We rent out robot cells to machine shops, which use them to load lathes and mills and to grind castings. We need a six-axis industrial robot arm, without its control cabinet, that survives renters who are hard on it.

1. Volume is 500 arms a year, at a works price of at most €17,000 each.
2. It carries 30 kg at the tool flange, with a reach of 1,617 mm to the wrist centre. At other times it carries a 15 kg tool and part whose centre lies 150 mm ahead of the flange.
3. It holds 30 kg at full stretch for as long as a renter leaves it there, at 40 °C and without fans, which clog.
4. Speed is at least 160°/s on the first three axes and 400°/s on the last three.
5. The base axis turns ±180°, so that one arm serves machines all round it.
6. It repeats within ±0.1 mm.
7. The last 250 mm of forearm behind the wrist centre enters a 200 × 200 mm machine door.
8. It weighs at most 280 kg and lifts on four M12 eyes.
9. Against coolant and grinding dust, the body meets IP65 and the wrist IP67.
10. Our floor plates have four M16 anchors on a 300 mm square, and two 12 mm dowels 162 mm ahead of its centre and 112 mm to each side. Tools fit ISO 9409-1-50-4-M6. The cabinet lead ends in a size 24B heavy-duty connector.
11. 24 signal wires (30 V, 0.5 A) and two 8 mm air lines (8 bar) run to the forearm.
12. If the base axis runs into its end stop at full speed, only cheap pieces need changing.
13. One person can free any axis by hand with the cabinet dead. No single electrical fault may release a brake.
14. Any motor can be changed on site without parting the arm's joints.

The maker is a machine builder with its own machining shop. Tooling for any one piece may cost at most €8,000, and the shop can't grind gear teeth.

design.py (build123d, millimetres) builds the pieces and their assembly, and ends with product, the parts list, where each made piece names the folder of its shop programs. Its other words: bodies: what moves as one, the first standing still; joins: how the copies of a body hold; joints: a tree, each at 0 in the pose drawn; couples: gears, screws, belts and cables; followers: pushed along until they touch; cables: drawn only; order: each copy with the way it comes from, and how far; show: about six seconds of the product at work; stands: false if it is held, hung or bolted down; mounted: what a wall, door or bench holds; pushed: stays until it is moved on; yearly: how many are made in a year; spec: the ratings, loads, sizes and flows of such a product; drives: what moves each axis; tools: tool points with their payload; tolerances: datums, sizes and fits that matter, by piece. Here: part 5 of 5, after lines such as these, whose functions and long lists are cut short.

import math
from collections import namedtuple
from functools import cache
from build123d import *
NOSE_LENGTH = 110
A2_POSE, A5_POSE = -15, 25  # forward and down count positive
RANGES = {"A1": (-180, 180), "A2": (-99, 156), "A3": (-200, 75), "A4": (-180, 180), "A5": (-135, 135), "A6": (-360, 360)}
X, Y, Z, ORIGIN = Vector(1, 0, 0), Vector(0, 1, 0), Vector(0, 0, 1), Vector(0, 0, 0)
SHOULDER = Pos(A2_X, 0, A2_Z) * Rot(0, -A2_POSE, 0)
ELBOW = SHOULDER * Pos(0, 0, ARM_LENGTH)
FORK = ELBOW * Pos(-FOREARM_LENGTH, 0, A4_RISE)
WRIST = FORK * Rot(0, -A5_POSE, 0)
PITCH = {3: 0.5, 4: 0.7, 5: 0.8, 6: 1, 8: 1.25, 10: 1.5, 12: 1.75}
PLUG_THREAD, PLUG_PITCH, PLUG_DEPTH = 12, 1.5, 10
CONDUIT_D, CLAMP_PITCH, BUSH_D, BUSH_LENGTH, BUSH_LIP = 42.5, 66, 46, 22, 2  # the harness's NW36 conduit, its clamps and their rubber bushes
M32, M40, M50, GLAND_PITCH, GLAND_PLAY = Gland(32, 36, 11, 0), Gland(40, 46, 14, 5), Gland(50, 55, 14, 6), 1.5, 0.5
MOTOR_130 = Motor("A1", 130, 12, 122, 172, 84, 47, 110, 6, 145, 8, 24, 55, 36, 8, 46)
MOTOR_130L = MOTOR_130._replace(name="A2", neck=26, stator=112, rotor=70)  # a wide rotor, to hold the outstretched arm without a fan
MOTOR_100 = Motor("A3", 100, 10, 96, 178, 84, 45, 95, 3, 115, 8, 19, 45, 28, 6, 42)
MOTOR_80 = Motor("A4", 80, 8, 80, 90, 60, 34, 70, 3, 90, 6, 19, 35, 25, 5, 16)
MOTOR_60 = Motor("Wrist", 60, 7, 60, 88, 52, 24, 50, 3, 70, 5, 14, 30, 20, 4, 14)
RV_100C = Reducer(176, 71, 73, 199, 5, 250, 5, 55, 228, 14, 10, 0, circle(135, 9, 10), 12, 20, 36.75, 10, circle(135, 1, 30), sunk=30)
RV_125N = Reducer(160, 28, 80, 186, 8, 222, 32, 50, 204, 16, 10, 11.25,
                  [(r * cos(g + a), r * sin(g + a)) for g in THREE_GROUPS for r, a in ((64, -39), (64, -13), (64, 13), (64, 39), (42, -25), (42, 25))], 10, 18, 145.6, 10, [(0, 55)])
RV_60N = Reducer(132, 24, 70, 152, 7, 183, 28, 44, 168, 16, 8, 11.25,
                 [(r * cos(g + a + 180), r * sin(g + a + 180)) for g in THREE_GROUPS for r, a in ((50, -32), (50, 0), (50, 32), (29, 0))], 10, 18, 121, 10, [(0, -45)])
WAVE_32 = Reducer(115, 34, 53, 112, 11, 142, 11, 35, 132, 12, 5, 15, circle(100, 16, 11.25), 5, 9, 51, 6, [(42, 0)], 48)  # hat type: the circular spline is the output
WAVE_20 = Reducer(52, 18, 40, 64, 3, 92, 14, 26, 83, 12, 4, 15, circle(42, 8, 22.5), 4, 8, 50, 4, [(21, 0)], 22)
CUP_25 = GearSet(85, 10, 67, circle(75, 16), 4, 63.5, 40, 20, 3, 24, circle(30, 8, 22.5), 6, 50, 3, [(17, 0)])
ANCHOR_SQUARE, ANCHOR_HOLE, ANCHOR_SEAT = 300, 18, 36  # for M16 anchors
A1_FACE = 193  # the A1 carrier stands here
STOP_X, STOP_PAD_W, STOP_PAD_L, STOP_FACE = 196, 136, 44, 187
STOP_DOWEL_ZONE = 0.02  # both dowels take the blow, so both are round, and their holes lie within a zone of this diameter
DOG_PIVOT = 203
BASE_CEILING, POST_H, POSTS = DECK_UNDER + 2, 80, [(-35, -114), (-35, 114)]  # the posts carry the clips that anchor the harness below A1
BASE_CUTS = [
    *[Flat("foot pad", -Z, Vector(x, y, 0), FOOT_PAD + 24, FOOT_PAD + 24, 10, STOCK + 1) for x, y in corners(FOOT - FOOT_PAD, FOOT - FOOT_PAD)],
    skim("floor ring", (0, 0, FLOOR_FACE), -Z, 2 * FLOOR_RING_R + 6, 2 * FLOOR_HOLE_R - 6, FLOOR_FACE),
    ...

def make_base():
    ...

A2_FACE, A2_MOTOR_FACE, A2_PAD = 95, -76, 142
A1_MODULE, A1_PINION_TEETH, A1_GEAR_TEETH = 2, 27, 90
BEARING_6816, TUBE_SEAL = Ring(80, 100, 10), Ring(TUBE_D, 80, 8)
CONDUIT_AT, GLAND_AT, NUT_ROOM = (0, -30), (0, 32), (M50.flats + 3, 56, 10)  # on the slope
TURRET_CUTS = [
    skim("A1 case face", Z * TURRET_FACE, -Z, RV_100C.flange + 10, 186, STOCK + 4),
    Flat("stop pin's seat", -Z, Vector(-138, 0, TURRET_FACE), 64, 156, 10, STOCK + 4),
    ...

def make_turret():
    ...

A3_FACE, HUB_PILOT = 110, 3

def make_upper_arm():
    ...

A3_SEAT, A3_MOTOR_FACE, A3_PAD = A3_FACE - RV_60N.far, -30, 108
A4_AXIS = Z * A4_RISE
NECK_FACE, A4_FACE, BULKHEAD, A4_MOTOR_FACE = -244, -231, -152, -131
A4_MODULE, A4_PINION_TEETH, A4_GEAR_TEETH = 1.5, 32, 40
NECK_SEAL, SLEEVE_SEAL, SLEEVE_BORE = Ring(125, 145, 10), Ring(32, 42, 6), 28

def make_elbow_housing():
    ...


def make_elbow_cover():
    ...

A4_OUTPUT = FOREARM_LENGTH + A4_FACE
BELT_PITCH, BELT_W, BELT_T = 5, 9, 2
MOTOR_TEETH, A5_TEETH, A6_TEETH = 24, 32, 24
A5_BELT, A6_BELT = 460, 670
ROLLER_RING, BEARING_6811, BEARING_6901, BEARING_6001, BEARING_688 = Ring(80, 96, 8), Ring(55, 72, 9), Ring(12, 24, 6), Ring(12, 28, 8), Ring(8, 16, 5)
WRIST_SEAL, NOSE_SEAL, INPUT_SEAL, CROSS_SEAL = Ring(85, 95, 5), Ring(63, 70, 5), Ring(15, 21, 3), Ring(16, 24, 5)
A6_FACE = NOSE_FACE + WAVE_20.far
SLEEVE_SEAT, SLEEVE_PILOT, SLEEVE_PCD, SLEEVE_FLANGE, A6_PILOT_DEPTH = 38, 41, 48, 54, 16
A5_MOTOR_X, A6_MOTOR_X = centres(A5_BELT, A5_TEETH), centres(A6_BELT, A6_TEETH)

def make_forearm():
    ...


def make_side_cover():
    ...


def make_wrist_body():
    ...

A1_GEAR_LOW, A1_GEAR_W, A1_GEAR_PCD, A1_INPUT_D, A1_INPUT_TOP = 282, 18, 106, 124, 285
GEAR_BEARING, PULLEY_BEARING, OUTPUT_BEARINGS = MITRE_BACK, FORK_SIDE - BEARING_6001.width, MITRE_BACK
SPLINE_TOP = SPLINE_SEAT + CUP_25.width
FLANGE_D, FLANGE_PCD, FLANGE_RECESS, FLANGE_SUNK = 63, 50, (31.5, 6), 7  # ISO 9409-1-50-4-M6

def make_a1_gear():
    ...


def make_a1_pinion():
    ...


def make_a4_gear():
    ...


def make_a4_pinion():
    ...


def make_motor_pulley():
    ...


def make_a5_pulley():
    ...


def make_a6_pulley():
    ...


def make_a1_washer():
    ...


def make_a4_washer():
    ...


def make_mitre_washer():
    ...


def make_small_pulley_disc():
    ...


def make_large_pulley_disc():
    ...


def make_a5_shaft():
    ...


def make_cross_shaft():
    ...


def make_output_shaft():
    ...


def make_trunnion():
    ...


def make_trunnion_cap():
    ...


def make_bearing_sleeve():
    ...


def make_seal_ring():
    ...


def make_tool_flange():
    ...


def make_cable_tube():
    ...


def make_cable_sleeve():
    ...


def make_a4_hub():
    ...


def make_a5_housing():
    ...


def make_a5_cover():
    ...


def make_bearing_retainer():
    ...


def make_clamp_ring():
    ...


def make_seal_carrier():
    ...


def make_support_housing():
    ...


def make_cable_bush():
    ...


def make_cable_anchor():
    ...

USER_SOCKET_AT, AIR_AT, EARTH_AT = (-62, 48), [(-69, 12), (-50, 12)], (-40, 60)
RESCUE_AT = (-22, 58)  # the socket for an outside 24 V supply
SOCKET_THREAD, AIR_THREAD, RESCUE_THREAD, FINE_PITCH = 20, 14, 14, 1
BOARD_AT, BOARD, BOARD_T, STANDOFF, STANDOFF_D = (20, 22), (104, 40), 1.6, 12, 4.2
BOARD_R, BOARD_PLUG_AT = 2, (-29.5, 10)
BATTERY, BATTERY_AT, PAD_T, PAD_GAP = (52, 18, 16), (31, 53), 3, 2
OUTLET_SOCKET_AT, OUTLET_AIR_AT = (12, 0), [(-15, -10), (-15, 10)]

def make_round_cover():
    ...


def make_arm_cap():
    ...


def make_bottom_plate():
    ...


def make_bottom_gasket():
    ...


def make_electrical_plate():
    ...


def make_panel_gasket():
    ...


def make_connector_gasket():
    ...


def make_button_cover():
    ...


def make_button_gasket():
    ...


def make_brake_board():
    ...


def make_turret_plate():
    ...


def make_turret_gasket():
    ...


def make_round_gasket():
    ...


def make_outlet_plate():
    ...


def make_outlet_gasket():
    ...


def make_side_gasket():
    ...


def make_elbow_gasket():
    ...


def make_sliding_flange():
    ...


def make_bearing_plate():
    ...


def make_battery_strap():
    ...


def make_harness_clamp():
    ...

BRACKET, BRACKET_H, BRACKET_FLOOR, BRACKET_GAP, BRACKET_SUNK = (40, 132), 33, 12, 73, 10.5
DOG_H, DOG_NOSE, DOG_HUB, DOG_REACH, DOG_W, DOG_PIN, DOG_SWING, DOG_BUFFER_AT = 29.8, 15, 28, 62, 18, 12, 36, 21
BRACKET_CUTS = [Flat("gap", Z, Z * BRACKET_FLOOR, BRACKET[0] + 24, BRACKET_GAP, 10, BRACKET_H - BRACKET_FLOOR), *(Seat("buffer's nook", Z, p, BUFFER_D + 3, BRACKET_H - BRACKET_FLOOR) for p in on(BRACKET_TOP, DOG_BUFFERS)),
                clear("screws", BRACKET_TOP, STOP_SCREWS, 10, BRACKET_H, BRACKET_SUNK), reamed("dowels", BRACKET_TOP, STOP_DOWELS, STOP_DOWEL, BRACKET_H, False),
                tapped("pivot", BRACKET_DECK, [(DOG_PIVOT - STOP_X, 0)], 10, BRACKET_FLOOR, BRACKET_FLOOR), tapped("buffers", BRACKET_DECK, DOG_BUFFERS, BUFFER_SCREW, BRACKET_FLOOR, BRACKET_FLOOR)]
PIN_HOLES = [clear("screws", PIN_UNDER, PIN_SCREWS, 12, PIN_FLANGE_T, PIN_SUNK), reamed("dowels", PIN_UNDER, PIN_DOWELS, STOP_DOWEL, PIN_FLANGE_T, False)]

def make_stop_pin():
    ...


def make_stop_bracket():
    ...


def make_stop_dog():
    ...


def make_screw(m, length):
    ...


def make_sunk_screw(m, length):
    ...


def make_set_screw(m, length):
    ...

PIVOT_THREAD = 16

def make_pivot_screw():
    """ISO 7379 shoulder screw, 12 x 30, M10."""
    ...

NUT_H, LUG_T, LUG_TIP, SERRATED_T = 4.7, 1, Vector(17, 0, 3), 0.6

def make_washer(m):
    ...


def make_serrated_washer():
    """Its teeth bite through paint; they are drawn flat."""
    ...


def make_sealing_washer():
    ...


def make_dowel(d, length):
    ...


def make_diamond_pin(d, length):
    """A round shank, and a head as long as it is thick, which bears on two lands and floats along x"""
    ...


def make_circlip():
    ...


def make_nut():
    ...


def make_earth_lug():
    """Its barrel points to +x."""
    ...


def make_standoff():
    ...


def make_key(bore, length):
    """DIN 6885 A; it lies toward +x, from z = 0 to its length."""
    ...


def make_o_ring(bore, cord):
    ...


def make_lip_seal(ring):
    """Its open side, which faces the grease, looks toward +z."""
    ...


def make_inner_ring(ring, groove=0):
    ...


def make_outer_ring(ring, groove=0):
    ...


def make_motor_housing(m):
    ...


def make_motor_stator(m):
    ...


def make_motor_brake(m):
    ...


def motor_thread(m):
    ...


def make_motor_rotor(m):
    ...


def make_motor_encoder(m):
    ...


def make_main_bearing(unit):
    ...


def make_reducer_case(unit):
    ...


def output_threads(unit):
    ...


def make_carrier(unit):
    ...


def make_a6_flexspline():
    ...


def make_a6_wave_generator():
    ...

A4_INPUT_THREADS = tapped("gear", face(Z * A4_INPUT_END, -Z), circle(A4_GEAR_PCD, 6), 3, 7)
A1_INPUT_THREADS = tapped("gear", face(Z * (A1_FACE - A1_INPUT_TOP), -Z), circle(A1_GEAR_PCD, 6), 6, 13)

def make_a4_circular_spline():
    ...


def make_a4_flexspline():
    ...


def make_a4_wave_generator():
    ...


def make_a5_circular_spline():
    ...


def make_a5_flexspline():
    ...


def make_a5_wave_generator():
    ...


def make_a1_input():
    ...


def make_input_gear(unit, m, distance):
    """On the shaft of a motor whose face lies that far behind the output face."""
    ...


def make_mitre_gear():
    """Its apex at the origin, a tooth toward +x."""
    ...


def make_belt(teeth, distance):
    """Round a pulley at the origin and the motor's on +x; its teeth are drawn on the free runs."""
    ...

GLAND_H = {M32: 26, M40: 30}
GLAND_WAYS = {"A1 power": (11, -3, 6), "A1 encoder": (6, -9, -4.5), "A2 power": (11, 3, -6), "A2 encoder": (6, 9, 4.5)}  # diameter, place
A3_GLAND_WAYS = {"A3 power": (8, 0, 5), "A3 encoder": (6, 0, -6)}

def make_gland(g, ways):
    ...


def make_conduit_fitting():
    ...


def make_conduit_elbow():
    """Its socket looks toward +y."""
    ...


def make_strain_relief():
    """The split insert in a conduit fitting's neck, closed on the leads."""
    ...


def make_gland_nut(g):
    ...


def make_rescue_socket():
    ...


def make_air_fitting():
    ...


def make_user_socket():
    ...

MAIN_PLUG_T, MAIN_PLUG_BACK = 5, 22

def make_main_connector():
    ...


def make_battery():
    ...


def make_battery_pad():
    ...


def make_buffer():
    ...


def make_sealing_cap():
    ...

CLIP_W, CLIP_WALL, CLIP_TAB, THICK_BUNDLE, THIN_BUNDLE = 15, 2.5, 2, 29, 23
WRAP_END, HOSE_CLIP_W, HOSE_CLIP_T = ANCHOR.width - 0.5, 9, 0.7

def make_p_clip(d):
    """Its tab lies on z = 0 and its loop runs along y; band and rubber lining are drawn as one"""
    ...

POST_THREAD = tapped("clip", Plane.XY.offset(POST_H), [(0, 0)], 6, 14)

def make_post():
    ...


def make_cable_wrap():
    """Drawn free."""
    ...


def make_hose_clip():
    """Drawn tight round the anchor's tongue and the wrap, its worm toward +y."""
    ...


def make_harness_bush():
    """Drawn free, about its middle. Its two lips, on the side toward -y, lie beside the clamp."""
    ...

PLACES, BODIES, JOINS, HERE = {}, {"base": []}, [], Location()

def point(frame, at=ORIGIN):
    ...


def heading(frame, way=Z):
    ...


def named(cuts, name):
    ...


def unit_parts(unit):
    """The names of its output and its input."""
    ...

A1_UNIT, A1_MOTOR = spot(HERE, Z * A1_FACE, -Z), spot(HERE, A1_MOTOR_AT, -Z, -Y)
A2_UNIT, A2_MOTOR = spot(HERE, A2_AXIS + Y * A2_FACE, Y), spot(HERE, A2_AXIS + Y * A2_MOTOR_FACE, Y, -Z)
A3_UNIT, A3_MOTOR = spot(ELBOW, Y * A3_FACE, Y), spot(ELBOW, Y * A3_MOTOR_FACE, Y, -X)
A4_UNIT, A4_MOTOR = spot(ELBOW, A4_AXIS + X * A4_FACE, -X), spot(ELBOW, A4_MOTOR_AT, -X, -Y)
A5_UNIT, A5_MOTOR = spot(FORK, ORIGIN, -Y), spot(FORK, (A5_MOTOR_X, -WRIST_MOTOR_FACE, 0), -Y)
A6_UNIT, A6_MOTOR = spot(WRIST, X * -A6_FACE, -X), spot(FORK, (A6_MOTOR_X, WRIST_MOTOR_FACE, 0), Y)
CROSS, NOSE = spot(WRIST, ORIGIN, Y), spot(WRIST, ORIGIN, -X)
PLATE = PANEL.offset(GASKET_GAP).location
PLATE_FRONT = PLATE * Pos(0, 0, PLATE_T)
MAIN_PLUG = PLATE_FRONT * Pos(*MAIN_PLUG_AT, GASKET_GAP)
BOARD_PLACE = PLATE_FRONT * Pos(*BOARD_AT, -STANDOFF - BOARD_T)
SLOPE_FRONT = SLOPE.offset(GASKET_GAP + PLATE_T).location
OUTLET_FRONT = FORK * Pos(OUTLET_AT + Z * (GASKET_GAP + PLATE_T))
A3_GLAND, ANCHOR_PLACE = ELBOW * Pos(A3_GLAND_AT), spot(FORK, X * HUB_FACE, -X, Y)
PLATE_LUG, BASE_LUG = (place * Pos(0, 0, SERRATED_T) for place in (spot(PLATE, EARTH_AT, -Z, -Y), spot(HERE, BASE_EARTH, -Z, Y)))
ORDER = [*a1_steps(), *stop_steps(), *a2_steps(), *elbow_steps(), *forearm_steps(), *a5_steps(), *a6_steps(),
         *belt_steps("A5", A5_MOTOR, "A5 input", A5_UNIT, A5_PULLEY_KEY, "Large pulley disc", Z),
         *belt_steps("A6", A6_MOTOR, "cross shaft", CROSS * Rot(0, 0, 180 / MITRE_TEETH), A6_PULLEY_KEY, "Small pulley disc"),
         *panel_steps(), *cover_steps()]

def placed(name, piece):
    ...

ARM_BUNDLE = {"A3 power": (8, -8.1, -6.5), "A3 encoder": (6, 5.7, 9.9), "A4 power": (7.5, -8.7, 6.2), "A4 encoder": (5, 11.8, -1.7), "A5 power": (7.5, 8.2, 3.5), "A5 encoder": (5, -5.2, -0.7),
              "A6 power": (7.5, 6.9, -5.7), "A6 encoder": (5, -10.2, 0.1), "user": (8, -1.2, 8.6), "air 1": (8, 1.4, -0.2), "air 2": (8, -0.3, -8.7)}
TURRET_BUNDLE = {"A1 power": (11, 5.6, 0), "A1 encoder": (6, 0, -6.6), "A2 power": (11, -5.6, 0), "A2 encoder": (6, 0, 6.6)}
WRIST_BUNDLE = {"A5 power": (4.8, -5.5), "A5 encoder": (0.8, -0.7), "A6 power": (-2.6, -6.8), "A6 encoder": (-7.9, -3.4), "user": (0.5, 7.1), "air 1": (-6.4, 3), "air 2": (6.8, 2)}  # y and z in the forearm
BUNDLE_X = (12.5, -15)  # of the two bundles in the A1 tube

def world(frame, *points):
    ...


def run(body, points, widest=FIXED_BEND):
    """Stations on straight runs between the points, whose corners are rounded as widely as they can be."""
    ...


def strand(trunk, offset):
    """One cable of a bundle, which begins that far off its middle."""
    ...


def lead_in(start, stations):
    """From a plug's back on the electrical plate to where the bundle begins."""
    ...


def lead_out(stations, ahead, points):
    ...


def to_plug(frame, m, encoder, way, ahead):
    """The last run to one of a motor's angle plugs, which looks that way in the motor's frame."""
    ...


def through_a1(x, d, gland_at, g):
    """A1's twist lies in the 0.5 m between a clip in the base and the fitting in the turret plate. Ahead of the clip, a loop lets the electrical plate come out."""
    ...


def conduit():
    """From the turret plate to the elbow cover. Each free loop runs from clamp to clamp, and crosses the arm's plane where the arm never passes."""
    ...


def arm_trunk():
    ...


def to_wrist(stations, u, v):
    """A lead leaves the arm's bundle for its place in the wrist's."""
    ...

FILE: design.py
def harness():
    trunk = arm_trunk()
    low = through_a1(BUNDLE_X[1], THIN_BUNDLE, GLAND_AT, M40)[:-2]
    gland = lambda name, *heights: world(SLOPE_FRONT * Pos(*GLAND_AT), *((*GLAND_WAYS[name][1:], z) for z in heights))
    outlet = lambda at: world(OUTLET_FRONT * Pos(*at), Z * -46, Z * -12)
    gap = [(60, -20, 522), (8, -47, 532), (-62, -46, 505)]
    open_ends = {
        "A1 power": (34, [(72, -80, 468), *to_plug(A1_MOTOR, MOTOR_130, False, -Y, 58)]),
        "A1 encoder": (24, [(56, -42, 535), *to_plug(A1_MOTOR, MOTOR_130, True, -Y, 40)]),
        "A2 power": (30, [*gap, (-79, -80, 425), *to_plug(A2_MOTOR, MOTOR_130L, False, -Y, 66)]),
        "A2 encoder": (20, [*(Vector(p) + Z * 11 for p in gap), (-79, -72, 455), *to_plug(A2_MOTOR, MOTOR_130L, True, -Y, 70)]),
    }
    ends = {
        **{name: (26, world(A3_GLAND, (u, v, GLAND_H[M32] + 30), (u, v, GLAND_H[M32]))) for name, (_, u, v) in A3_GLAND_WAYS.items()},
        **{f"A4 {lead}": (40, [*world(ELBOW, (5, -25, z)), *to_plug(A4_MOTOR, MOTOR_80, encoder, -Y, ahead)]) for lead, encoder, z, ahead in (("power", False, 152, 50), ("encoder", True, 162, 34))},
        "A5 power": (18, [*world(FORK, (312, -5, -44)), *to_plug(A5_MOTOR, MOTOR_60, False, -Y, 40)]),
        "A5 encoder": (14, [*world(FORK, (322, 30, -44), (225, 34, -44)), *to_plug(A5_MOTOR, MOTOR_60, True, -Y, 34)]),
        "A6 power": (7, to_plug(A6_MOTOR, MOTOR_60, False, X, 7)), "A6 encoder": (17, to_plug(A6_MOTOR, MOTOR_60, True, X, 17)),
        "user": (24, [*world(FORK, (327, 0, 43)), *world(OUTLET_FRONT * Pos(*OUTLET_SOCKET_AT), Z * -23, Z * -12)]), "air 1": (35, outlet(OUTLET_AIR_AT[0])), "air 2": (35, outlet(OUTLET_AIR_AT[1])),
    }
    ways = {name: (d, lead_out(strand(low, Vector(0, u, v)) + run("turret", gland(name, -M40.thread, GLAND_H[M40])), *open_ends[name])) for name, (d, u, v) in TURRET_BUNDLE.items()}
    for name, (d, u, v) in ARM_BUNDLE.items():
        stations = strand(trunk, Vector(0, u, v))
        ways[name] = (d, lead_out(to_wrist(stations, *WRIST_BUNDLE[name]) if name in WRIST_BUNDLE else stations, *ends[name]))
    for name, (_, u, v) in A3_GLAND_WAYS.items():
        ways[name][1].extend(run("elbow", [*world(A3_GLAND, (u, v, -M32.thread), (u, v, -42)), *to_plug(A3_MOTOR, MOTOR_100, "encoder" in name, Y, 52)]))
    backs = dict(zip(("user", "air 1", "air 2"), (world(PLATE_FRONT, (*at, -12))[0] for at in (USER_SOCKET_AT, *AIR_AT))))
    pin = lambda u, v: world(MAIN_PLUG, (u, v, -MAIN_PLUG_BACK))[0]
    sockets = iter([pin(u, v) for v in (-7, 7) for u in (30, 18, 6, -6, -18, -30)])
    leads = {name: (d, lead_in(backs.get(name) or next(sockets), stations)) for name, (d, stations) in ways.items()}
    leads["conduit"] = (CONDUIT_D, conduit())
    leads["A4 sheath"] = (THIN_BUNDLE, run("elbow", world(ELBOW, A4_AXIS - X * 45, A4_AXIS + X * (BULKHEAD + 4))) + run("forearm", [*world(FORK, X * A4_OUTPUT), *world(ANCHOR_PLACE, Z * WRAP_END)]))
    loop = lambda a, b, reach: run("base", [a, Vector(reach, a.Y, a.Z), Vector(reach, b.Y, b.Z), b])
    leads["brake release"] = (7, loop(world(BOARD_PLACE, (*BOARD_PLUG_AT, -8))[0], pin(44, 7), 180))
    leads["rescue"] = (5, loop(world(PLATE_FRONT, (*RESCUE_AT, -10))[0], world(BOARD_PLACE, (BOARD_PLUG_AT[0] - 7, BOARD_PLUG_AT[1], -8))[0], 188))
    leads["battery"] = (3, loop(world(PLATE, (*BATTERY_AT, -BATTERY[2]))[0] + Vector(0, 16, -7), pin(48, -7), 168))
    lug_lead = lambda lug, ahead: world(lug, LUG_TIP, LUG_TIP + X * ahead)
    leads["plate earth"] = (4, run("base", [*lug_lead(PLATE_LUG, 12), (190, -44, 112), pin(-46, 7) - X * 34, pin(-46, 7)]))
    leads["base earth"] = (4, run("base", [*lug_lead(BASE_LUG, 14), (60, 110, 110), (30, 40, 100), (110, -46, 53), pin(-46, -7)]))
    return [{"name": name, "d": d, "finish": "#3070c0 plastic" if "air" in name else "#60a030 plastic" if "earth" in name else "black rubber",
             "through": [[s.body, point(HERE, s.at), heading(HERE, s.way)] for s in stations]} for name, (d, stations) in leads.items()]


WHITE, BLACK = "#f2f2f0 paint", "#161616 paint"
IRON, CAST_ALLOY, ALLOY, SHEET, TEMPERED, RUBBER = "ductile iron", "aluminium A356", "aluminium 6061-T6", "mild steel S235", "alloy steel 42CrMo4", "rubber NBR"
SOFT_STEEL, ACETAL = "structural steel S355", "acetal (POM)"
MADE = {
    "Base": (IRON, BLACK), "Turret": (IRON, WHITE), "Upper arm": (IRON, WHITE),
    **dict.fromkeys(("Elbow housing", "Elbow cover", "Forearm", "Side cover", "Wrist body"), (CAST_ALLOY, WHITE)),
    **dict.fromkeys(("A1 gear", "A1 pinion", "A4 gear", "A4 pinion", "A4 hub", "A5 housing", "Support housing"), (TEMPERED, "steel")),
    **dict.fromkeys(("Motor pulley", "A5 pulley", "A6 pulley", "Small pulley disc", "Large pulley disc", "Sliding flange", "Cable anchor"), (ALLOY, "aluminium")),
    **dict.fromkeys(("A1 washer", "A4 washer", "Mitre washer", "Cross shaft", "Output shaft", "Trunnion", "Trunnion cap", "Bearing sleeve", "Cable tube", "Cable sleeve"), ("steel C45", "steel")),
    **dict.fromkeys(("A5 cover", "A5 shaft", "Bearing retainer", "Clamp ring"), ("steel C45", "steel")),
    **dict.fromkeys(("Seal ring", "Seal carrier"), ("steel C45", "blackened steel")), "Tool flange": (TEMPERED, "blackened steel"),
    "Stop bracket": ("steel C45", "blackened steel"), "Stop dog": (TEMPERED, "blackened steel"), "Stop pin": (SOFT_STEEL, WHITE),
    **dict.fromkeys(("Bottom plate", "Electrical plate"), (SHEET, BLACK)), "Turret plate": (SHEET, WHITE), "Outlet plate": (SHEET, WHITE),
    "Bearing plate": (SHEET, "zinc steel"), "Cable bush": (ACETAL, "black plastic"), **dict.fromkeys(("Battery strap", "Harness clamp"), ("steel DC01", "zinc steel")),
    **dict.fromkeys(("Bottom gasket", "Panel gasket", "Connector gasket", "Button gasket"), (RUBBER, "black rubber")),
    **dict.fromkeys(("Turret gasket", "Elbow gasket", "Round gasket", "Outlet gasket", "Side gasket"), (RUBBER, "#d8d8d8 rubber")),
    "Round cover": (ALLOY, WHITE), "Button cover": (ALLOY, BLACK), "Arm cap": ("TPE", "#2a2a2a plastic"), "Brake board": ("FR4", "green plastic"),
}


def female(holes):
    return [{"male": False, "d": holes.d, "pitch": holes.pitch, "from": list(p), "to": list(p - holes.way * holes.thread)} for p in holes.at]


def thread(male, d, pitch, first, last):
    return [{"male": male, "d": d, "pitch": pitch, "from": [0, 0, first], "to": [0, 0, last]}]


def close_places(holes):
    return {"features": [{"at": list(p - holes.way * holes.depth / 2), "d": holes.d, "size": "H7", "position": STOP_DOWEL_ZONE} for p in holes.at]}


def bought(name, finish, grams=None, threads=None, material="steel"):
    return {"bought": name, "finish": finish, "material": material, **({"grams": grams} if grams else {}), **({"threads": threads} if threads else {})}


def motor_pieces(m, name, grams):
    name = f"AC servo motor {name} with 24 V brake and absolute encoder"
    shares = {"housing": (0.25, BLACK), "stator": (0.4, "copper"), "rotor": (0.2, "steel"), "brake": (0.12, "zinc steel"), "encoder": (0.03, BLACK)}
    return {f"{m.name} motor {part}": bought(name, finish, round(grams * share), female(motor_thread(m)) if part == "rotor" else None) for part, (share, finish) in shares.items()}


def reducer_pieces(axis, unit, name, grams, finish="steel", input_threads=None):
    """grams: of the case, a main bearing, the output and the input."""
    output, shaft = unit_parts(unit)
    return {f"{axis} reducer case": bought(name, finish, grams[0]), f"{axis} main bearing": bought(name, "chrome", grams[1]),
            f"{axis} {output}": bought(name, finish, grams[2], female(output_threads(unit))), f"{axis} {shaft}": bought(name, "steel", grams[3], input_threads and female(input_threads))}


A4_REDUCER = "hollow hat-type strain wave reducer SHG-32-50 99 Nm, with a crossed roller bearing for 580 Nm of tilt"
A5_REDUCER = "cup-type strain wave gear set CSG-25-50 51 Nm"
# The drives' socket screws are of class 12.9, and the washers under them are hardened. All screws and plugs, save the earth screws, are set in thread-locking sealant,
# which also closes the tapped through holes
STANDARDS = {"Screw": "ISO4762", "Sunk screw": "ISO10642", "Set screw": "ISO4026", "Washer": "ISO7089", "Nut": "ISO4032", "O-ring": "ORING", "Dowel": "ISO2338"}
LARGE_BEARINGS = {"RA8008": ("preloaded crossed roller bearing RA8008 CC0", ROLLER_RING, 110), 6811: ("ball bearing 6811-2RS", BEARING_6811, 83), 6816: ("ball bearing 6816-2RS C3", BEARING_6816, 156)}  # and their grams
CONDUIT_FITTINGS = {f"Conduit {piece}": (f"{kind} fitting M50x1.5 for NW36 conduit, with a split strain-relief insert, IP68", grams) for piece, kind, grams in (("fitting", "straight", 65), ("elbow", "swept elbow", 85))}
COVER_FIXINGS = ("Screw M4x10", "Screw M4x12", "Screw M5x14", "Set screw M4x4", "Set screw M6x8")
PIECES = {
    **{name: {"folder": name.lower().replace(" ", "_"), "material": material, "finish": finish} for name, (material, finish) in MADE.items()},
    **motor_pieces(MOTOR_130, "130 mm 3 kW 9.6 Nm, up to 5000 rpm,", 12500), **motor_pieces(MOTOR_130L, "130 mm 3.5 kW 11.1 Nm, up to 5000 rpm,", 13500),
    **motor_pieces(MOTOR_100, "100 mm 2 kW 6.4 Nm, up to 5000 rpm,", 6800),
    # The three motors inside the sealed links give their heat through their flanges to the castings.
    **motor_pieces(MOTOR_80, "80 mm 750 W 2.4 Nm, up to 6000 rpm,", 2900), **motor_pieces(MOTOR_60, "60 mm 400 W 1.3 Nm, up to 6000 rpm,", 1500),
    **reducer_pieces("A1", RV_100C, "hollow cycloidal reducer RV-100C 36.75:1 980 Nm", (8800, 200, 10200, 1500), BLACK, A1_INPUT_THREADS),
    **reducer_pieces("A2", RV_125N, "cycloidal reducer RV-125N 145.6:1 1225 Nm", (4600, 200, 9100, 620), WHITE),
    **reducer_pieces("A3", RV_60N, "cycloidal reducer RV-60N 121:1 600 Nm", (2600, 150, 6000, 430), WHITE),
    **reducer_pieces("A4", WAVE_32, A4_REDUCER, (1500, 125, 1100, 700), input_threads=A4_INPUT_THREADS), "A4 flexspline": bought(A4_REDUCER, "steel", 55),
    **{f"A5 {part}": bought(A5_REDUCER, "steel", grams) for part, grams in (("circular spline", 170), ("flexspline", 70), ("wave generator", 180))},
    **reducer_pieces("A6", WAVE_20, "strain wave reducer size 20 50:1 33 Nm", (600, 25, 220, 150), "blackened steel"),
    **{name: {"bought": f"{STANDARDS[kind]} {size}", **({"finish": "zinc steel"} if name in COVER_FIXINGS else {})} for name in PLACES for kind, _, size in [name.rpartition(" ")] if kind in STANDARDS},
    **{name: bought(f"diamond dowel pin {name[12:]}, hardened and ground, with a press-fit shank", "steel") for name in PLACES if name.startswith("Diamond pin")},
    **{name: bought(f"parallel key DIN 6885 A {name[4:]}", "steel") for name in PLACES if name.startswith("Key")},
    **{name: bought(f"radial shaft seal FKM {name[9:]}", "#5a3a28 rubber", material="rubber FKM") for name in PLACES if name.startswith("Lip seal")},
    **{f"Bearing {size} {ring}": {"bought": f"BEARING {size}"} for size in (688, 6001, 6901) for ring in ("inner", "outer")},  # ordered sealed, 2RS
    **{f"Bearing {size} {ring}": bought(f"{name} {r.bore}x{r.outer}x{r.width}", "chrome", round(grams * share))
       for size, (name, r, grams) in LARGE_BEARINGS.items() for ring, share in (("inner", 0.3), ("outer", 0.7))},
    **{piece: bought(name, "black plastic", grams, thread(True, g.d, GLAND_PITCH, 0, -g.thread), "PA6") for piece, g, name, grams in (
        ("Gland M32", M32, "split cable gland M32x1.5 for leads of 8 and 6, IP67", 30), ("Gland M40", M40, "split cable gland M40x1.5 for two leads of 11 and two of 6, IP67", 50),
        *((piece, M50, *fitting) for piece, fitting in CONDUIT_FITTINGS.items()))},
    **{f"{piece} insert": bought(name, "black rubber", 7, material=RUBBER) for piece, (name, _) in CONDUIT_FITTINGS.items()},
    **{f"Gland nut M{g.d}": bought(f"lock nut M{g.d}x1.5", "black plastic", g.d // 5, thread(False, g.d, GLAND_PITCH, 0, -g.nut), "PA6") for g in (M40, M50)},
    **{f"P-clip {d}": bought(f"rubber-lined P-clip DIN 3016 {d} x {CLIP_W}", "zinc steel", d) for d in (THICK_BUNDLE, THIN_BUNDLE)},

    "Harness post": bought(f"hexagon spacer M6 x {POST_H}, male and female", "zinc steel", 52, thread(True, 6, PITCH[6], 0, -10) + female(POST_THREAD)),
    "Hose clip": bought(f"worm-drive hose clip DIN 3017 20-32 x {HOSE_CLIP_W}", "zinc steel", 14), "Cable wrap": bought("split rubber sleeve for a bundle of 23", "black rubber", 2, material=RUBBER),
    "Circlip 12": bought("circlip DIN 471 12x1", "blackened steel"), "Serrated washer": bought("serrated lock washer DIN 6798 A M5", "zinc steel"),
    "Sealing washer": bought("bonded sealing washer M5", "black rubber", material=RUBBER),
    "Rescue socket": bought("M12 power socket with its cap, 63 V 12 A, M14x1", "nickel", 20, thread(True, RESCUE_THREAD, FINE_PITCH, 0, -6), "brass"),
    "Mitre gear": bought("ground mitre gear module 1.5, 24 teeth, bore 12 with keyway", "steel", 55),
    "A5 belt": bought(f"timing belt HTD {A5_BELT}-5M-{BELT_W}", "black rubber", 16, material="rubber CR"),
    "A6 belt": bought(f"timing belt HTD {A6_BELT}-5M-{BELT_W}", "black rubber", 23, material="rubber CR"),
    "Pivot screw": bought("shoulder screw ISO 7379 12x30 M10", "blackened steel", 50, thread(True, 10, PITCH[10], 0, -PIVOT_THREAD)),
    "Grease plug": bought("taper plug DIN 906 M12x1.5", WHITE, 9, thread(True, PLUG_THREAD, PLUG_PITCH, 0, -PLUG_DEPTH - 4)),
    "Standoff": {"bought": f"STANDOFF M3x{STANDOFF}"},
    "Stop buffer": bought("polyurethane buffer 24 x 20 with a steel bush for its screw", "#2a2a2a rubber", 9, material="TPU"),
    "Sealing cap": bought("sealing cap VK 80x7", "#d8d8d8 rubber", 25, material=RUBBER),
    "Harness bush": bought("split rubber liner 46 x 26 with lips, for NW36 conduit", "black rubber", 8, material=RUBBER),
    "Battery pad": bought("self-adhesive foam pad 46 x 10 x 3", "#2a2a2a rubber", 1, material="foam"),
    "Earth lug": bought("ring terminal DIN 46234 5-6", "nickel", 2, material="copper"),
    "Air fitting": bought("push-in bulkhead union for 8 mm tube, M14x1, 10 bar", "nickel", 12, thread(True, AIR_THREAD, FINE_PITCH, 0, -6), "brass"),
    "User socket": bought("circular panel socket 24 poles 30 V 0.5 A, M20x1", "nickel", 30, thread(True, SOCKET_THREAD, FINE_PITCH, 0, -6), "brass"),
    "Main connector": bought("heavy-duty connector size 24B with power and signal modules and a relief bar, 500 V 40 A", BLACK, 420, material="aluminium"),
    "Battery": bought("encoder battery ER14505 3.6 V in its holder, with fuse, diode and plug", "#3050a0 plastic", 28, material="ABS"),
}


def hinge(name, parent, child, frame, at, way, pose=0):
    joint = {"name": name, "type": "hinge", "on": parent, "moves": child, "at": point(frame, at), "axis": heading(frame, way)}
    return {**joint, "range": [end - pose for end in RANGES[name]]} if name in RANGES else joint


def spindle(name, parent, frame, way=Z):
    return hinge(name, parent, name, frame, ORIGIN, way)


def geared(follows, drive, ratio, *between, **more):
    return {"follows": follows, "drive": drive, **({"ratio": ratio} if ratio else {}), "between": list(between), **more}


def drive(joint, m, number, rated, peak, speed, **more):
    return {"joint": joint, "by": [f"{m.name} motor stator-{number}", f"{m.name} motor rotor-{number}"], "rated": rated, "peak": peak, "speed": speed, "brake": True, **more}


if __name__ == "__main__":
    assembly = Compound(children=[
        *placed("A1 gear", make_a1_gear()),  # A1 gear
        *placed("Turret", make_turret()),  # Turret
        *placed("Cable tube", make_cable_tube()),  # Cable tube
        *placed("A1 pinion", make_a1_pinion()),  # A1 pinion
        *placed("A1 washer", make_a1_washer()),  # A1 washer
        *placed("Base", make_base()),  # Base
        *placed("Stop bracket", make_stop_bracket()),  # Stop bracket
        *placed("Stop dog", make_stop_dog()),  # Stop dog
        *placed("Stop pin", make_stop_pin()),  # Stop pin
        *placed("Arm cap", make_arm_cap()),  # Arm cap
        *placed("Upper arm", make_upper_arm()),  # Upper arm
        *placed("A4 gear", make_a4_gear()),  # A4 gear
        *placed("A4 pinion", make_a4_pinion()),  # A4 pinion
        *placed("A4 washer", make_a4_washer()),  # A4 washer
        *placed("Elbow housing", make_elbow_housing()),  # Elbow housing
        *placed("Cable sleeve", make_cable_sleeve()),  # Cable sleeve
        *placed("Cable bush", make_cable_bush()),  # Cable bush
        *placed("Cable anchor", make_cable_anchor()),  # Cable anchor
        *placed("A4 hub", make_a4_hub()),  # A4 hub
        *placed("Forearm", make_forearm()),  # Forearm
        *placed("Wrist body", make_wrist_body()),  # Wrist body
        *placed("A5 housing", make_a5_housing()),  # A5 housing
        *placed("Support housing", make_support_housing()),  # Support housing
        *placed("Seal carrier", make_seal_carrier()),  # Seal carrier
        *placed("Clamp ring", make_clamp_ring()),  # Clamp ring
        *placed("A5 shaft", make_a5_shaft()),  # A5 shaft
        *placed("A5 cover", make_a5_cover()),  # A5 cover
        *placed("Trunnion", make_trunnion()),  # Trunnion
        *placed("Cross shaft", make_cross_shaft()),  # Cross shaft
        *placed("Mitre washer", make_mitre_washer()),  # Mitre washer
        *placed("Bearing sleeve", make_bearing_sleeve()),  # Bearing sleeve
        *placed("Output shaft", make_output_shaft()),  # Output shaft
        *placed("Seal ring", make_seal_ring()),  # Seal ring
        *placed("Bearing retainer", make_bearing_retainer()),  # Bearing retainer
        *placed("Trunnion cap", make_trunnion_cap()),  # Trunnion cap
        *placed("Bearing plate", make_bearing_plate()),  # Bearing plate
        *placed("Tool flange", make_tool_flange()),  # Tool flange
        *placed("Sliding flange", make_sliding_flange()),  # Sliding flange
        *placed("Motor pulley", make_motor_pulley()),  # Motor pulley
        *placed("A5 pulley", make_a5_pulley()),  # A5 pulley
        *placed("Small pulley disc", make_small_pulley_disc()),  # Small pulley disc
        *placed("Large pulley disc", make_large_pulley_disc()),  # Large pulley disc
        *placed("A6 pulley", make_a6_pulley()),  # A6 pulley
        *placed("Electrical plate", make_electrical_plate()),  # Electrical plate
        *placed("Brake board", make_brake_board()),  # Brake board
        *placed("Battery strap", make_battery_strap()),  # Battery strap
        *placed("Connector gasket", make_connector_gasket()),  # Connector gasket
        *placed("Button gasket", make_button_gasket()),  # Button gasket
        *placed("Button cover", make_button_cover()),  # Button cover
        *placed("Panel gasket", make_panel_gasket()),  # Panel gasket
        *placed("Bottom gasket", make_bottom_gasket()),  # Bottom gasket
        *placed("Bottom plate", make_bottom_plate()),  # Bottom plate
        *placed("Turret plate", make_turret_plate()),  # Turret plate
        *placed("Turret gasket", make_turret_gasket()),  # Turret gasket
        *placed("Harness clamp", make_harness_clamp()),  # Harness clamp
        *placed("Elbow gasket", make_elbow_gasket()),  # Elbow gasket
        *placed("Elbow cover", make_elbow_cover()),  # Elbow cover
        *placed("Round gasket", make_round_gasket()),  # Round gasket
        *placed("Round cover", make_round_cover()),  # Round cover
        *placed("Outlet gasket", make_outlet_gasket()),  # Outlet gasket
        *placed("Outlet plate", make_outlet_plate()),  # Outlet plate
        *placed("Side gasket", make_side_gasket()),  # Side gasket
        *placed("Side cover", make_side_cover()),  # Side cover
        *placed("A1 input gear", make_a1_input()),  # A1 input gear
        *placed("A1 main bearing", make_main_bearing(RV_100C)),  # A1 main bearing
        *placed("A1 motor brake", make_motor_brake(MOTOR_130)),  # A1 motor brake
        *placed("A1 motor encoder", make_motor_encoder(MOTOR_130)),  # A1 motor encoder
        *placed("A1 motor housing", make_motor_housing(MOTOR_130)),  # A1 motor housing
        *placed("A1 motor rotor", make_motor_rotor(MOTOR_130)),  # A1 motor rotor
        *placed("A1 motor stator", make_motor_stator(MOTOR_130)),  # A1 motor stator
        *placed("A1 reducer carrier", make_carrier(RV_100C)),  # A1 reducer carrier
        *placed("A1 reducer case", make_reducer_case(RV_100C)),  # A1 reducer case
        *placed("A2 input gear", make_input_gear(RV_125N, MOTOR_130, A2_FACE - A2_MOTOR_FACE)),  # A2 input gear
        *placed("A2 main bearing", make_main_bearing(RV_125N)),  # A2 main bearing
        *placed("A2 motor brake", make_motor_brake(MOTOR_130L)),  # A2 motor brake
        *placed("A2 motor encoder", make_motor_encoder(MOTOR_130L)),  # A2 motor encoder
        *placed("A2 motor housing", make_motor_housing(MOTOR_130L)),  # A2 motor housing
        *placed("A2 motor rotor", make_motor_rotor(MOTOR_130L)),  # A2 motor rotor
        *placed("A2 motor stator", make_motor_stator(MOTOR_130L)),  # A2 motor stator
        *placed("A2 reducer carrier", make_carrier(RV_125N)),  # A2 reducer carrier
        *placed("A2 reducer case", make_reducer_case(RV_125N)),  # A2 reducer case
        *placed("A3 input gear", make_input_gear(RV_60N, MOTOR_100, A3_FACE - A3_MOTOR_FACE)),  # A3 input gear
        *placed("A3 main bearing", make_main_bearing(RV_60N)),  # A3 main bearing
        *placed("A3 motor brake", make_motor_brake(MOTOR_100)),  # A3 motor brake
        *placed("A3 motor encoder", make_motor_encoder(MOTOR_100)),  # A3 motor encoder
        *placed("A3 motor housing", make_motor_housing(MOTOR_100)),  # A3 motor housing
        *placed("A3 motor rotor", make_motor_rotor(MOTOR_100)),  # A3 motor rotor
        *placed("A3 motor stator", make_motor_stator(MOTOR_100)),  # A3 motor stator
        *placed("A3 reducer carrier", make_carrier(RV_60N)),  # A3 reducer carrier
        *placed("A3 reducer case", make_reducer_case(RV_60N)),  # A3 reducer case
        *placed("A4 circular spline", make_a4_circular_spline()),  # A4 circular spline
        *placed("A4 flexspline", make_a4_flexspline()),  # A4 flexspline
        *placed("A4 main bearing", make_main_bearing(WAVE_32)),  # A4 main bearing
        *placed("A4 motor brake", make_motor_brake(MOTOR_80)),  # A4 motor brake
        *placed("A4 motor encoder", make_motor_encoder(MOTOR_80)),  # A4 motor encoder
        *placed("A4 motor housing", make_motor_housing(MOTOR_80)),  # A4 motor housing
        *placed("A4 motor rotor", make_motor_rotor(MOTOR_80)),  # A4 motor rotor
        *placed("A4 motor stator", make_motor_stator(MOTOR_80)),  # A4 motor stator
        *placed("A4 reducer case", make_reducer_case(WAVE_32)),  # A4 reducer case
        *placed("A4 wave generator", make_a4_wave_generator()),  # A4 wave generator
        *placed("A5 belt", make_belt(A5_TEETH, A5_MOTOR_X)),  # A5 belt
        *placed("A5 circular spline", make_a5_circular_spline()),  # A5 circular spline
        *placed("A5 flexspline", make_a5_flexspline()),  # A5 flexspline
        *placed("A5 wave generator", make_a5_wave_generator()),  # A5 wave generator
        *placed("A6 belt", make_belt(A6_TEETH, A6_MOTOR_X)),  # A6 belt
        *placed("A6 flexspline", make_a6_flexspline()),  # A6 flexspline
        *placed("A6 main bearing", make_main_bearing(WAVE_20)),  # A6 main bearing
        *placed("A6 reducer case", make_reducer_case(WAVE_20)),  # A6 reducer case
        *placed("A6 wave generator", make_a6_wave_generator()),  # A6 wave generator
        *placed("Air fitting", make_air_fitting()),  # Air fitting
        *placed("Battery", make_battery()),  # Battery
        *placed("Battery pad", make_battery_pad()),  # Battery pad
        *placed("Bearing 688 inner", make_inner_ring(BEARING_688)),  # Bearing 688 inner
        *placed("Bearing 688 outer", make_outer_ring(BEARING_688)),  # Bearing 688 outer
        *placed("Bearing 6001 inner", make_inner_ring(BEARING_6001)),  # Bearing 6001 inner
        *placed("Bearing 6001 outer", make_outer_ring(BEARING_6001)),  # Bearing 6001 outer
        *placed("Bearing 6811 inner", make_inner_ring(BEARING_6811, 1)),  # Bearing 6811 inner
        *placed("Bearing 6811 outer", make_outer_ring(BEARING_6811, 1)),  # Bearing 6811 outer
        *placed("Bearing 6816 inner", make_inner_ring(BEARING_6816)),  # Bearing 6816 inner
        *placed("Bearing 6816 outer", make_outer_ring(BEARING_6816)),  # Bearing 6816 outer
        *placed("Bearing 6901 inner", make_inner_ring(BEARING_6901)),  # Bearing 6901 inner
        *placed("Bearing 6901 outer", make_outer_ring(BEARING_6901)),  # Bearing 6901 outer
        *placed("Bearing RA8008 inner", make_inner_ring(ROLLER_RING)),  # Bearing RA8008 inner
        *placed("Bearing RA8008 outer", make_outer_ring(ROLLER_RING)),  # Bearing RA8008 outer
        *placed("Cable wrap", make_cable_wrap()),  # Cable wrap
        *placed("Circlip 12", make_circlip()),  # Circlip 12
        *placed("Conduit elbow", make_conduit_elbow()),  # Conduit elbow
        *placed("Conduit elbow insert", make_strain_relief()),  # Conduit elbow insert
        *placed("Conduit fitting", make_conduit_fitting()),  # Conduit fitting
        *placed("Conduit fitting insert", make_strain_relief()),  # Conduit fitting insert
        *placed("Earth lug", make_earth_lug()),  # Earth lug
        *placed("Gland M32", make_gland(M32, A3_GLAND_WAYS)),  # Gland M32
        *placed("Gland M40", make_gland(M40, GLAND_WAYS)),  # Gland M40
        *placed("Gland nut M40", make_gland_nut(M40)),  # Gland nut M40
        *placed("Gland nut M50", make_gland_nut(M50)),  # Gland nut M50
        *placed("Grease plug", make_set_screw(PLUG_THREAD, PLUG_DEPTH + 4)),  # Grease plug
        *placed("Harness bush", make_harness_bush()),  # Harness bush
        *placed("Harness post", make_post()),  # Harness post
        *placed("Hose clip", make_hose_clip()),  # Hose clip
        *placed("Key 4x8", make_key(12, 8)),  # Key 4x8
        *placed("Key 4x10", make_key(12, 10)),  # Key 4x10
        *placed("Key 4x16", make_key(12, 16)),  # Key 4x16
        *placed("Key 5x20", make_key(14, 20)),  # Key 5x20
        *placed("Key 6x25", make_key(19, 25)),  # Key 6x25
        *placed("Key 6x28", make_key(19, 28)),  # Key 6x28
        *placed("Key 8x36", make_key(24, 36)),  # Key 8x36
        *placed("Lip seal 15x21", make_lip_seal(INPUT_SEAL)),  # Lip seal 15x21
        *placed("Lip seal 16x24", make_lip_seal(CROSS_SEAL)),  # Lip seal 16x24
        *placed("Lip seal 32x42", make_lip_seal(SLEEVE_SEAL)),  # Lip seal 32x42
        *placed("Lip seal 63x70", make_lip_seal(NOSE_SEAL)),  # Lip seal 63x70
        *placed("Lip seal 65x80", make_lip_seal(TUBE_SEAL)),  # Lip seal 65x80
        *placed("Lip seal 85x95", make_lip_seal(WRIST_SEAL)),  # Lip seal 85x95
        *placed("Lip seal 125x145", make_lip_seal(NECK_SEAL)),  # Lip seal 125x145
        *placed("Main connector", make_main_connector()),  # Main connector
        *placed("Mitre gear", make_mitre_gear()),  # Mitre gear
        *placed("P-clip 23", make_p_clip(THIN_BUNDLE)),  # P-clip 23
        *placed("P-clip 29", make_p_clip(THICK_BUNDLE)),  # P-clip 29
        *placed("Pivot screw", make_pivot_screw()),  # Pivot screw
        *placed("Rescue socket", make_rescue_socket()),  # Rescue socket
        *placed("Sealing cap", make_sealing_cap()),  # Sealing cap
        *placed("Sealing washer", make_sealing_washer()),  # Sealing washer
        *placed("Serrated washer", make_serrated_washer()),  # Serrated washer
        *placed("Standoff", make_standoff()),  # Standoff
        *placed("Stop buffer", make_buffer()),  # Stop buffer
        *placed("User socket", make_user_socket()),  # User socket
        *placed("Wrist motor brake", make_motor_brake(MOTOR_60)),  # Wrist motor brake
        *placed("Wrist motor encoder", make_motor_encoder(MOTOR_60)),  # Wrist motor encoder
        *placed("Wrist motor housing", make_motor_housing(MOTOR_60)),  # Wrist motor housing
        *placed("Wrist motor rotor", make_motor_rotor(MOTOR_60)),  # Wrist motor rotor
        *placed("Wrist motor stator", make_motor_stator(MOTOR_60)),  # Wrist motor stator
        *placed("Diamond pin 3x8", make_diamond_pin(3, 8)),  # Diamond pin 3x8
        *placed("Diamond pin 4x10", make_diamond_pin(4, 10)),  # Diamond pin 4x10
        *placed("Diamond pin 6x15", make_diamond_pin(6, 15)),  # Diamond pin 6x15
        *placed("Diamond pin 10x20", make_diamond_pin(10, 20)),  # Diamond pin 10x20
        *placed("Dowel 12x30", make_dowel(12, 30)),  # Dowel 12x30
        *placed("Nut M5", make_nut()),  # Nut M5
        *placed("O-ring 24x2", make_o_ring(24, 2)),  # O-ring 24x2
        *placed("O-ring 32x2", make_o_ring(32, 2)),  # O-ring 32x2
        *placed("O-ring 36x2", make_o_ring(36, 2)),  # O-ring 36x2
        *placed("O-ring 39x2", make_o_ring(39, 2)),  # O-ring 39x2
        *placed("O-ring 40x2", make_o_ring(40, 2)),  # O-ring 40x2
        *placed("O-ring 45x2", make_o_ring(45, 2)),  # O-ring 45x2
        *placed("O-ring 50x2", make_o_ring(50, 2)),  # O-ring 50x2
        *placed("O-ring 62x2", make_o_ring(62, 2)),  # O-ring 62x2
        *placed("O-ring 64x2", make_o_ring(64, 2)),  # O-ring 64x2
        *placed("O-ring 65x2", make_o_ring(65, 2)),  # O-ring 65x2
        *placed("O-ring 85x1", make_o_ring(85, 1)),  # O-ring 85x1
        *placed("O-ring 86x2", make_o_ring(86, 2)),  # O-ring 86x2
        *placed("O-ring 90x2", make_o_ring(90, 2)),  # O-ring 90x2
        *placed("O-ring 96x2", make_o_ring(96, 2)),  # O-ring 96x2
        *placed("O-ring 97x1", make_o_ring(97, 1)),  # O-ring 97x1
        *placed("O-ring 105x2", make_o_ring(105, 2)),  # O-ring 105x2
        *placed("O-ring 107x2", make_o_ring(107, 2)),  # O-ring 107x2
        *placed("O-ring 120x2", make_o_ring(120, 2)),  # O-ring 120x2
        *placed("O-ring 147x2", make_o_ring(147, 2)),  # O-ring 147x2
        *placed("O-ring 164x2", make_o_ring(164, 2)),  # O-ring 164x2
        *placed("O-ring 181x2", make_o_ring(181, 2)),  # O-ring 181x2
        *placed("O-ring 194x2", make_o_ring(194, 2)),  # O-ring 194x2
        *placed("Screw M3x4", make_screw(3, 4)),  # Screw M3x4
        *placed("Screw M3x8", make_screw(3, 8)),  # Screw M3x8
        *placed("Screw M3x10", make_screw(3, 10)),  # Screw M3x10
        *placed("Screw M3x12", make_screw(3, 12)),  # Screw M3x12
        *placed("Screw M3x14", make_screw(3, 14)),  # Screw M3x14
        *placed("Screw M3x16", make_screw(3, 16)),  # Screw M3x16
        *placed("Screw M4x10", make_screw(4, 10)),  # Screw M4x10
        *placed("Screw M4x12", make_screw(4, 12)),  # Screw M4x12
        *placed("Screw M4x16", make_screw(4, 16)),  # Screw M4x16
        *placed("Screw M4x30", make_screw(4, 30)),  # Screw M4x30
        *placed("Screw M5x10", make_screw(5, 10)),  # Screw M5x10
        *placed("Screw M5x12", make_screw(5, 12)),  # Screw M5x12
        *placed("Screw M5x14", make_screw(5, 14)),  # Screw M5x14
        *placed("Screw M5x16", make_screw(5, 16)),  # Screw M5x16
        *placed("Screw M5x20", make_screw(5, 20)),  # Screw M5x20
        *placed("Screw M5x35", make_screw(5, 35)),  # Screw M5x35
        *placed("Screw M6x10", make_screw(6, 10)),  # Screw M6x10
        *placed("Screw M6x12", make_screw(6, 12)),  # Screw M6x12
        *placed("Screw M6x16", make_screw(6, 16)),  # Screw M6x16
        *placed("Screw M6x20", make_screw(6, 20)),  # Screw M6x20
        *placed("Screw M6x40", make_screw(6, 40)),  # Screw M6x40
        *placed("Screw M8x20", make_screw(8, 20)),  # Screw M8x20
        *placed("Screw M8x25", make_screw(8, 25)),  # Screw M8x25
        *placed("Screw M8x30", make_screw(8, 30)),  # Screw M8x30
        *placed("Screw M8x40", make_screw(8, 40)),  # Screw M8x40
        *placed("Screw M8x50", make_screw(8, 50)),  # Screw M8x50
        *placed("Screw M10x35", make_screw(10, 35)),  # Screw M10x35
        *placed("Screw M12x25", make_screw(12, 25)),  # Screw M12x25
        *placed("Screw M12x45", make_screw(12, 45)),  # Screw M12x45
        *placed("Set screw M4x4", make_set_screw(4, 4)),  # Set screw M4x4
        *placed("Set screw M6x8", make_set_screw(6, 8)),  # Set screw M6x8
        *placed("Sunk screw M3x8", make_sunk_screw(3, 8)),  # Sunk screw M3x8
        *placed("Sunk screw M4x12", make_sunk_screw(4, 12)),  # Sunk screw M4x12
        *placed("Sunk screw M4x20", make_sunk_screw(4, 20)),  # Sunk screw M4x20
        *placed("Sunk screw M5x12", make_sunk_screw(5, 12)),  # Sunk screw M5x12
        *placed("Sunk screw M5x16", make_sunk_screw(5, 16)),  # Sunk screw M5x16
        *placed("Washer M5", make_washer(5)),  # Washer M5
        *placed("Washer M8", make_washer(8)),  # Washer M8
    ])

product = {
    "name": "Six-axis industrial robot arm, 30 kg, 1617 mm",
    "yearly": 500,
    "pieces": PIECES,
    "bodies": BODIES,
    "joins": JOINS,
    "joints": [
        hinge("A1", "base", "turret", HERE, Z * A1_FACE, Z),
        hinge("A2", "turret", "upper arm", SHOULDER, Y * A2_FACE, -Y, A2_POSE),
        hinge("A3", "upper arm", "elbow", ELBOW, Y * A3_FACE, -Y),
        hinge("A4", "elbow", "forearm", FORK, X * A4_OUTPUT, -X),
        hinge("A5", "forearm", "wrist", FORK, ORIGIN, -Y, A5_POSE),
        hinge("A6", "wrist", "flange", WRIST, X * -A6_FACE, -X),
        {**spindle("stop dog", "base", Pos(DOG_PIVOT, 0, STOP_FACE + BRACKET_H)), "range": [-DOG_SWING, DOG_SWING]},
        spindle("A1 centre gear", "turret", Pos(0, 0, A1_GEAR_LOW)), spindle("A1 rotor", "turret", A1_MOTOR, -Z),
        spindle("A2 rotor", "turret", A2_MOTOR, -Z), spindle("A3 rotor", "elbow", A3_MOTOR, -Z),
        spindle("A4 input", "elbow", A4_UNIT), spindle("A4 rotor", "elbow", A4_MOTOR),
        spindle("A5 input", "forearm", A5_UNIT * Pos(0, 0, SPLINE_TOP)), spindle("A5 rotor", "forearm", A5_MOTOR),
        spindle("A6 input", "wrist", NOSE * Pos(0, 0, SLEEVE_SEAT)), spindle("cross shaft", "wrist", CROSS * Pos(0, 0, PULLEY_BEARING)), spindle("A6 rotor", "forearm", A6_MOTOR),
    ],
    "couples": [
        geared("A1 centre gear", "A1", -RV_100C.ratio, "A1 input gear-1", "A1 reducer carrier-1", unit=True),
        geared("A1 rotor", "A1 centre gear", -A1_GEAR_TEETH / A1_PINION_TEETH, "A1 pinion-1", "A1 gear-1"),
        geared("A2 rotor", "A2", RV_125N.ratio, "A2 input gear-1", "A2 reducer carrier-1", unit=True),
        geared("A3 rotor", "A3", -RV_60N.ratio, "A3 input gear-1", "A3 reducer carrier-1", unit=True),
        geared("A4 input", "A4", WAVE_32.ratio, "A4 wave generator-1", "A4 circular spline-1", unit=True),
        geared("A4 rotor", "A4 input", -A4_GEAR_TEETH / A4_PINION_TEETH, "A4 pinion-1", "A4 gear-1"),
        geared("A5 input", "A5", -CUP_25.ratio, "A5 wave generator-1", "A5 flexspline-1", unit=True),
        geared("A5 rotor", "A5 input", None, "Motor pulley-1", "A5 pulley-1", belt="A5 belt-1"),
        geared("A6 input", "A6", -WAVE_20.ratio, "A6 wave generator-1", "A6 flexspline-1", unit=True),
        geared("cross shaft", "A6 input", -1, "Mitre gear-1", "Mitre gear-2"),
        geared("A6 rotor", "cross shaft", None, "Motor pulley-2", "A6 pulley-1", belt="A6 belt-1"),  # it also turns once for each turn of A5, so that A6 stays still
    ],
    "followers": [{"joint": "stop dog", "between": ["Stop dog-1", "Stop pin-1"], "pushed": True}],
    # The wrist's load limits are 52, 52 and 32 Nm; A5's gear set bears 72 Nm on average. The controller keeps the tilt on A1's bearings under 2450 Nm.
    "drives": [
        drive("A1", MOTOR_130, 1, 980, 2450, 204), drive("A2", MOTOR_130L, 1, 1225, 3060, 186), drive("A3", MOTOR_100, 1, 600, 1500, 182),
        drive("A4", MOTOR_80, 1, 99, 280, 492), drive("A5", MOTOR_60, 1, 51, 127, 450), drive("A6", MOTOR_60, 2, 33, 73, 705, **{"with": "A5"}),
    ],
    "tools": [{"on": "Tool flange-1", "at": point(WRIST, X * -NOSE_LENGTH), "payload_kg": 30}],
    # The cabinet holds the fuses, the six servo amplifiers and the two-channel stop circuit, which takes away the motors' torque and its own brake outputs.
    # Rails, all through the main connector: six three-phase outputs, 400 V, peak 26 A (A1), 30 A (A2), 18 A (A3), 9 A (A4), 6 A (A5, A6); six switched brake outputs, 24 V, 4.2 A in all, each in a screen of its own in the cabinet lead, tied to 0 V;
    #   an unswitched 24 V, 5 A behind a diode, which a stop leaves on, for the brake board alone; 5 V, 0.6 A for the encoders; earth. The battery gives the encoders 3.6 V while the cabinet is off.
    # "A1 power" to "A6 power": three phases, earth (2.5, 2.5, 1, 0.75, 0.75 and 0.75 mm2) and the brake's pair, from that axis's amplifier and brake output to its motor.
    # "A1 encoder" to "A6 encoder": supply, battery and data pairs, from that axis's amplifier to its encoder.
    # "brake release": the unswitched 24 V and 0 V to the brake board, its six outputs back to the brakes' pins, each in a screen of its own, tied to 0 V, and its relay's rest contact to the cabinet's stop circuit.
    #   That relay keeps the 24 V from all six outputs until the enable button is held; the cabinet gives no torque unless it reads the relay as open. "battery": both its poles, to the main connector.
    # "rescue": 24 V and 0 V from the rescue socket to the brake board, so that a battery pack releases the brakes when the cabinet is dead or unplugged.
    # "conduit": corrugated polyamide, sealed in its fittings; it insulates and guards the leads of A3 to A6, the user lead and the air tubes outside the arm.
    # "A4 sheath": a woven wrap round the wrist's seven lines where they twist in A4. Leads and tubes are of a robot grade, for 360 degrees of twist a metre.
    # "plate earth", "base earth": from the connector's earth terminals, each to a screw of its own on bare metal; the motors' earth wires bond turret, elbow and forearm.
    # "user": 24 wires, 30 V, 0.5 A; "air 1", "air 2": 8 bar; from the electrical plate to the outlet plate on the forearm.
    "cables": harness(),
    "order": ORDER,
    "tolerances": {"Base": close_places(named(BASE_CUTS, "stop dowels")), "Stop bracket": close_places(named(BRACKET_CUTS, "dowels")),
                   "Turret": close_places(named(TURRET_CUTS, "stop pin's dowels")), "Stop pin": close_places(named(PIN_HOLES, "dowels"))},
    "show": [
        {"move": {"A1": -50, "A2": 50, "A3": 15, "A5": 15}, "seconds": 1.2},
        {"move": {"A2": 65, "A3": 10, "A5": 5, "A6": 90}, "seconds": 0.7},
        {"move": {"A2": 15, "A3": -15, "A5": 40}, "seconds": 0.9},
        {"move": {"A1": 135, "A2": 35, "A3": -25, "A4": 90, "A5": -70, "A6": -180}, "seconds": 1.6},
        {"move": {"A2": 55, "A3": -45, "A6": -270}, "seconds": 0.7},
        {"move": {"A1": 0, "A2": 0, "A3": 0, "A4": 0, "A5": 0, "A6": 0}, "seconds": 1.4},
    ],
    "stands": False,
    "mounted": ["Base-1"],
    "spec": {"grams": 252000, "ip": 65, "mates": [["Tool flange-1", f"PCD {FLANGE_PCD}"], ["Base-1", f"holes {ANCHOR_SQUARE}"]]},
}
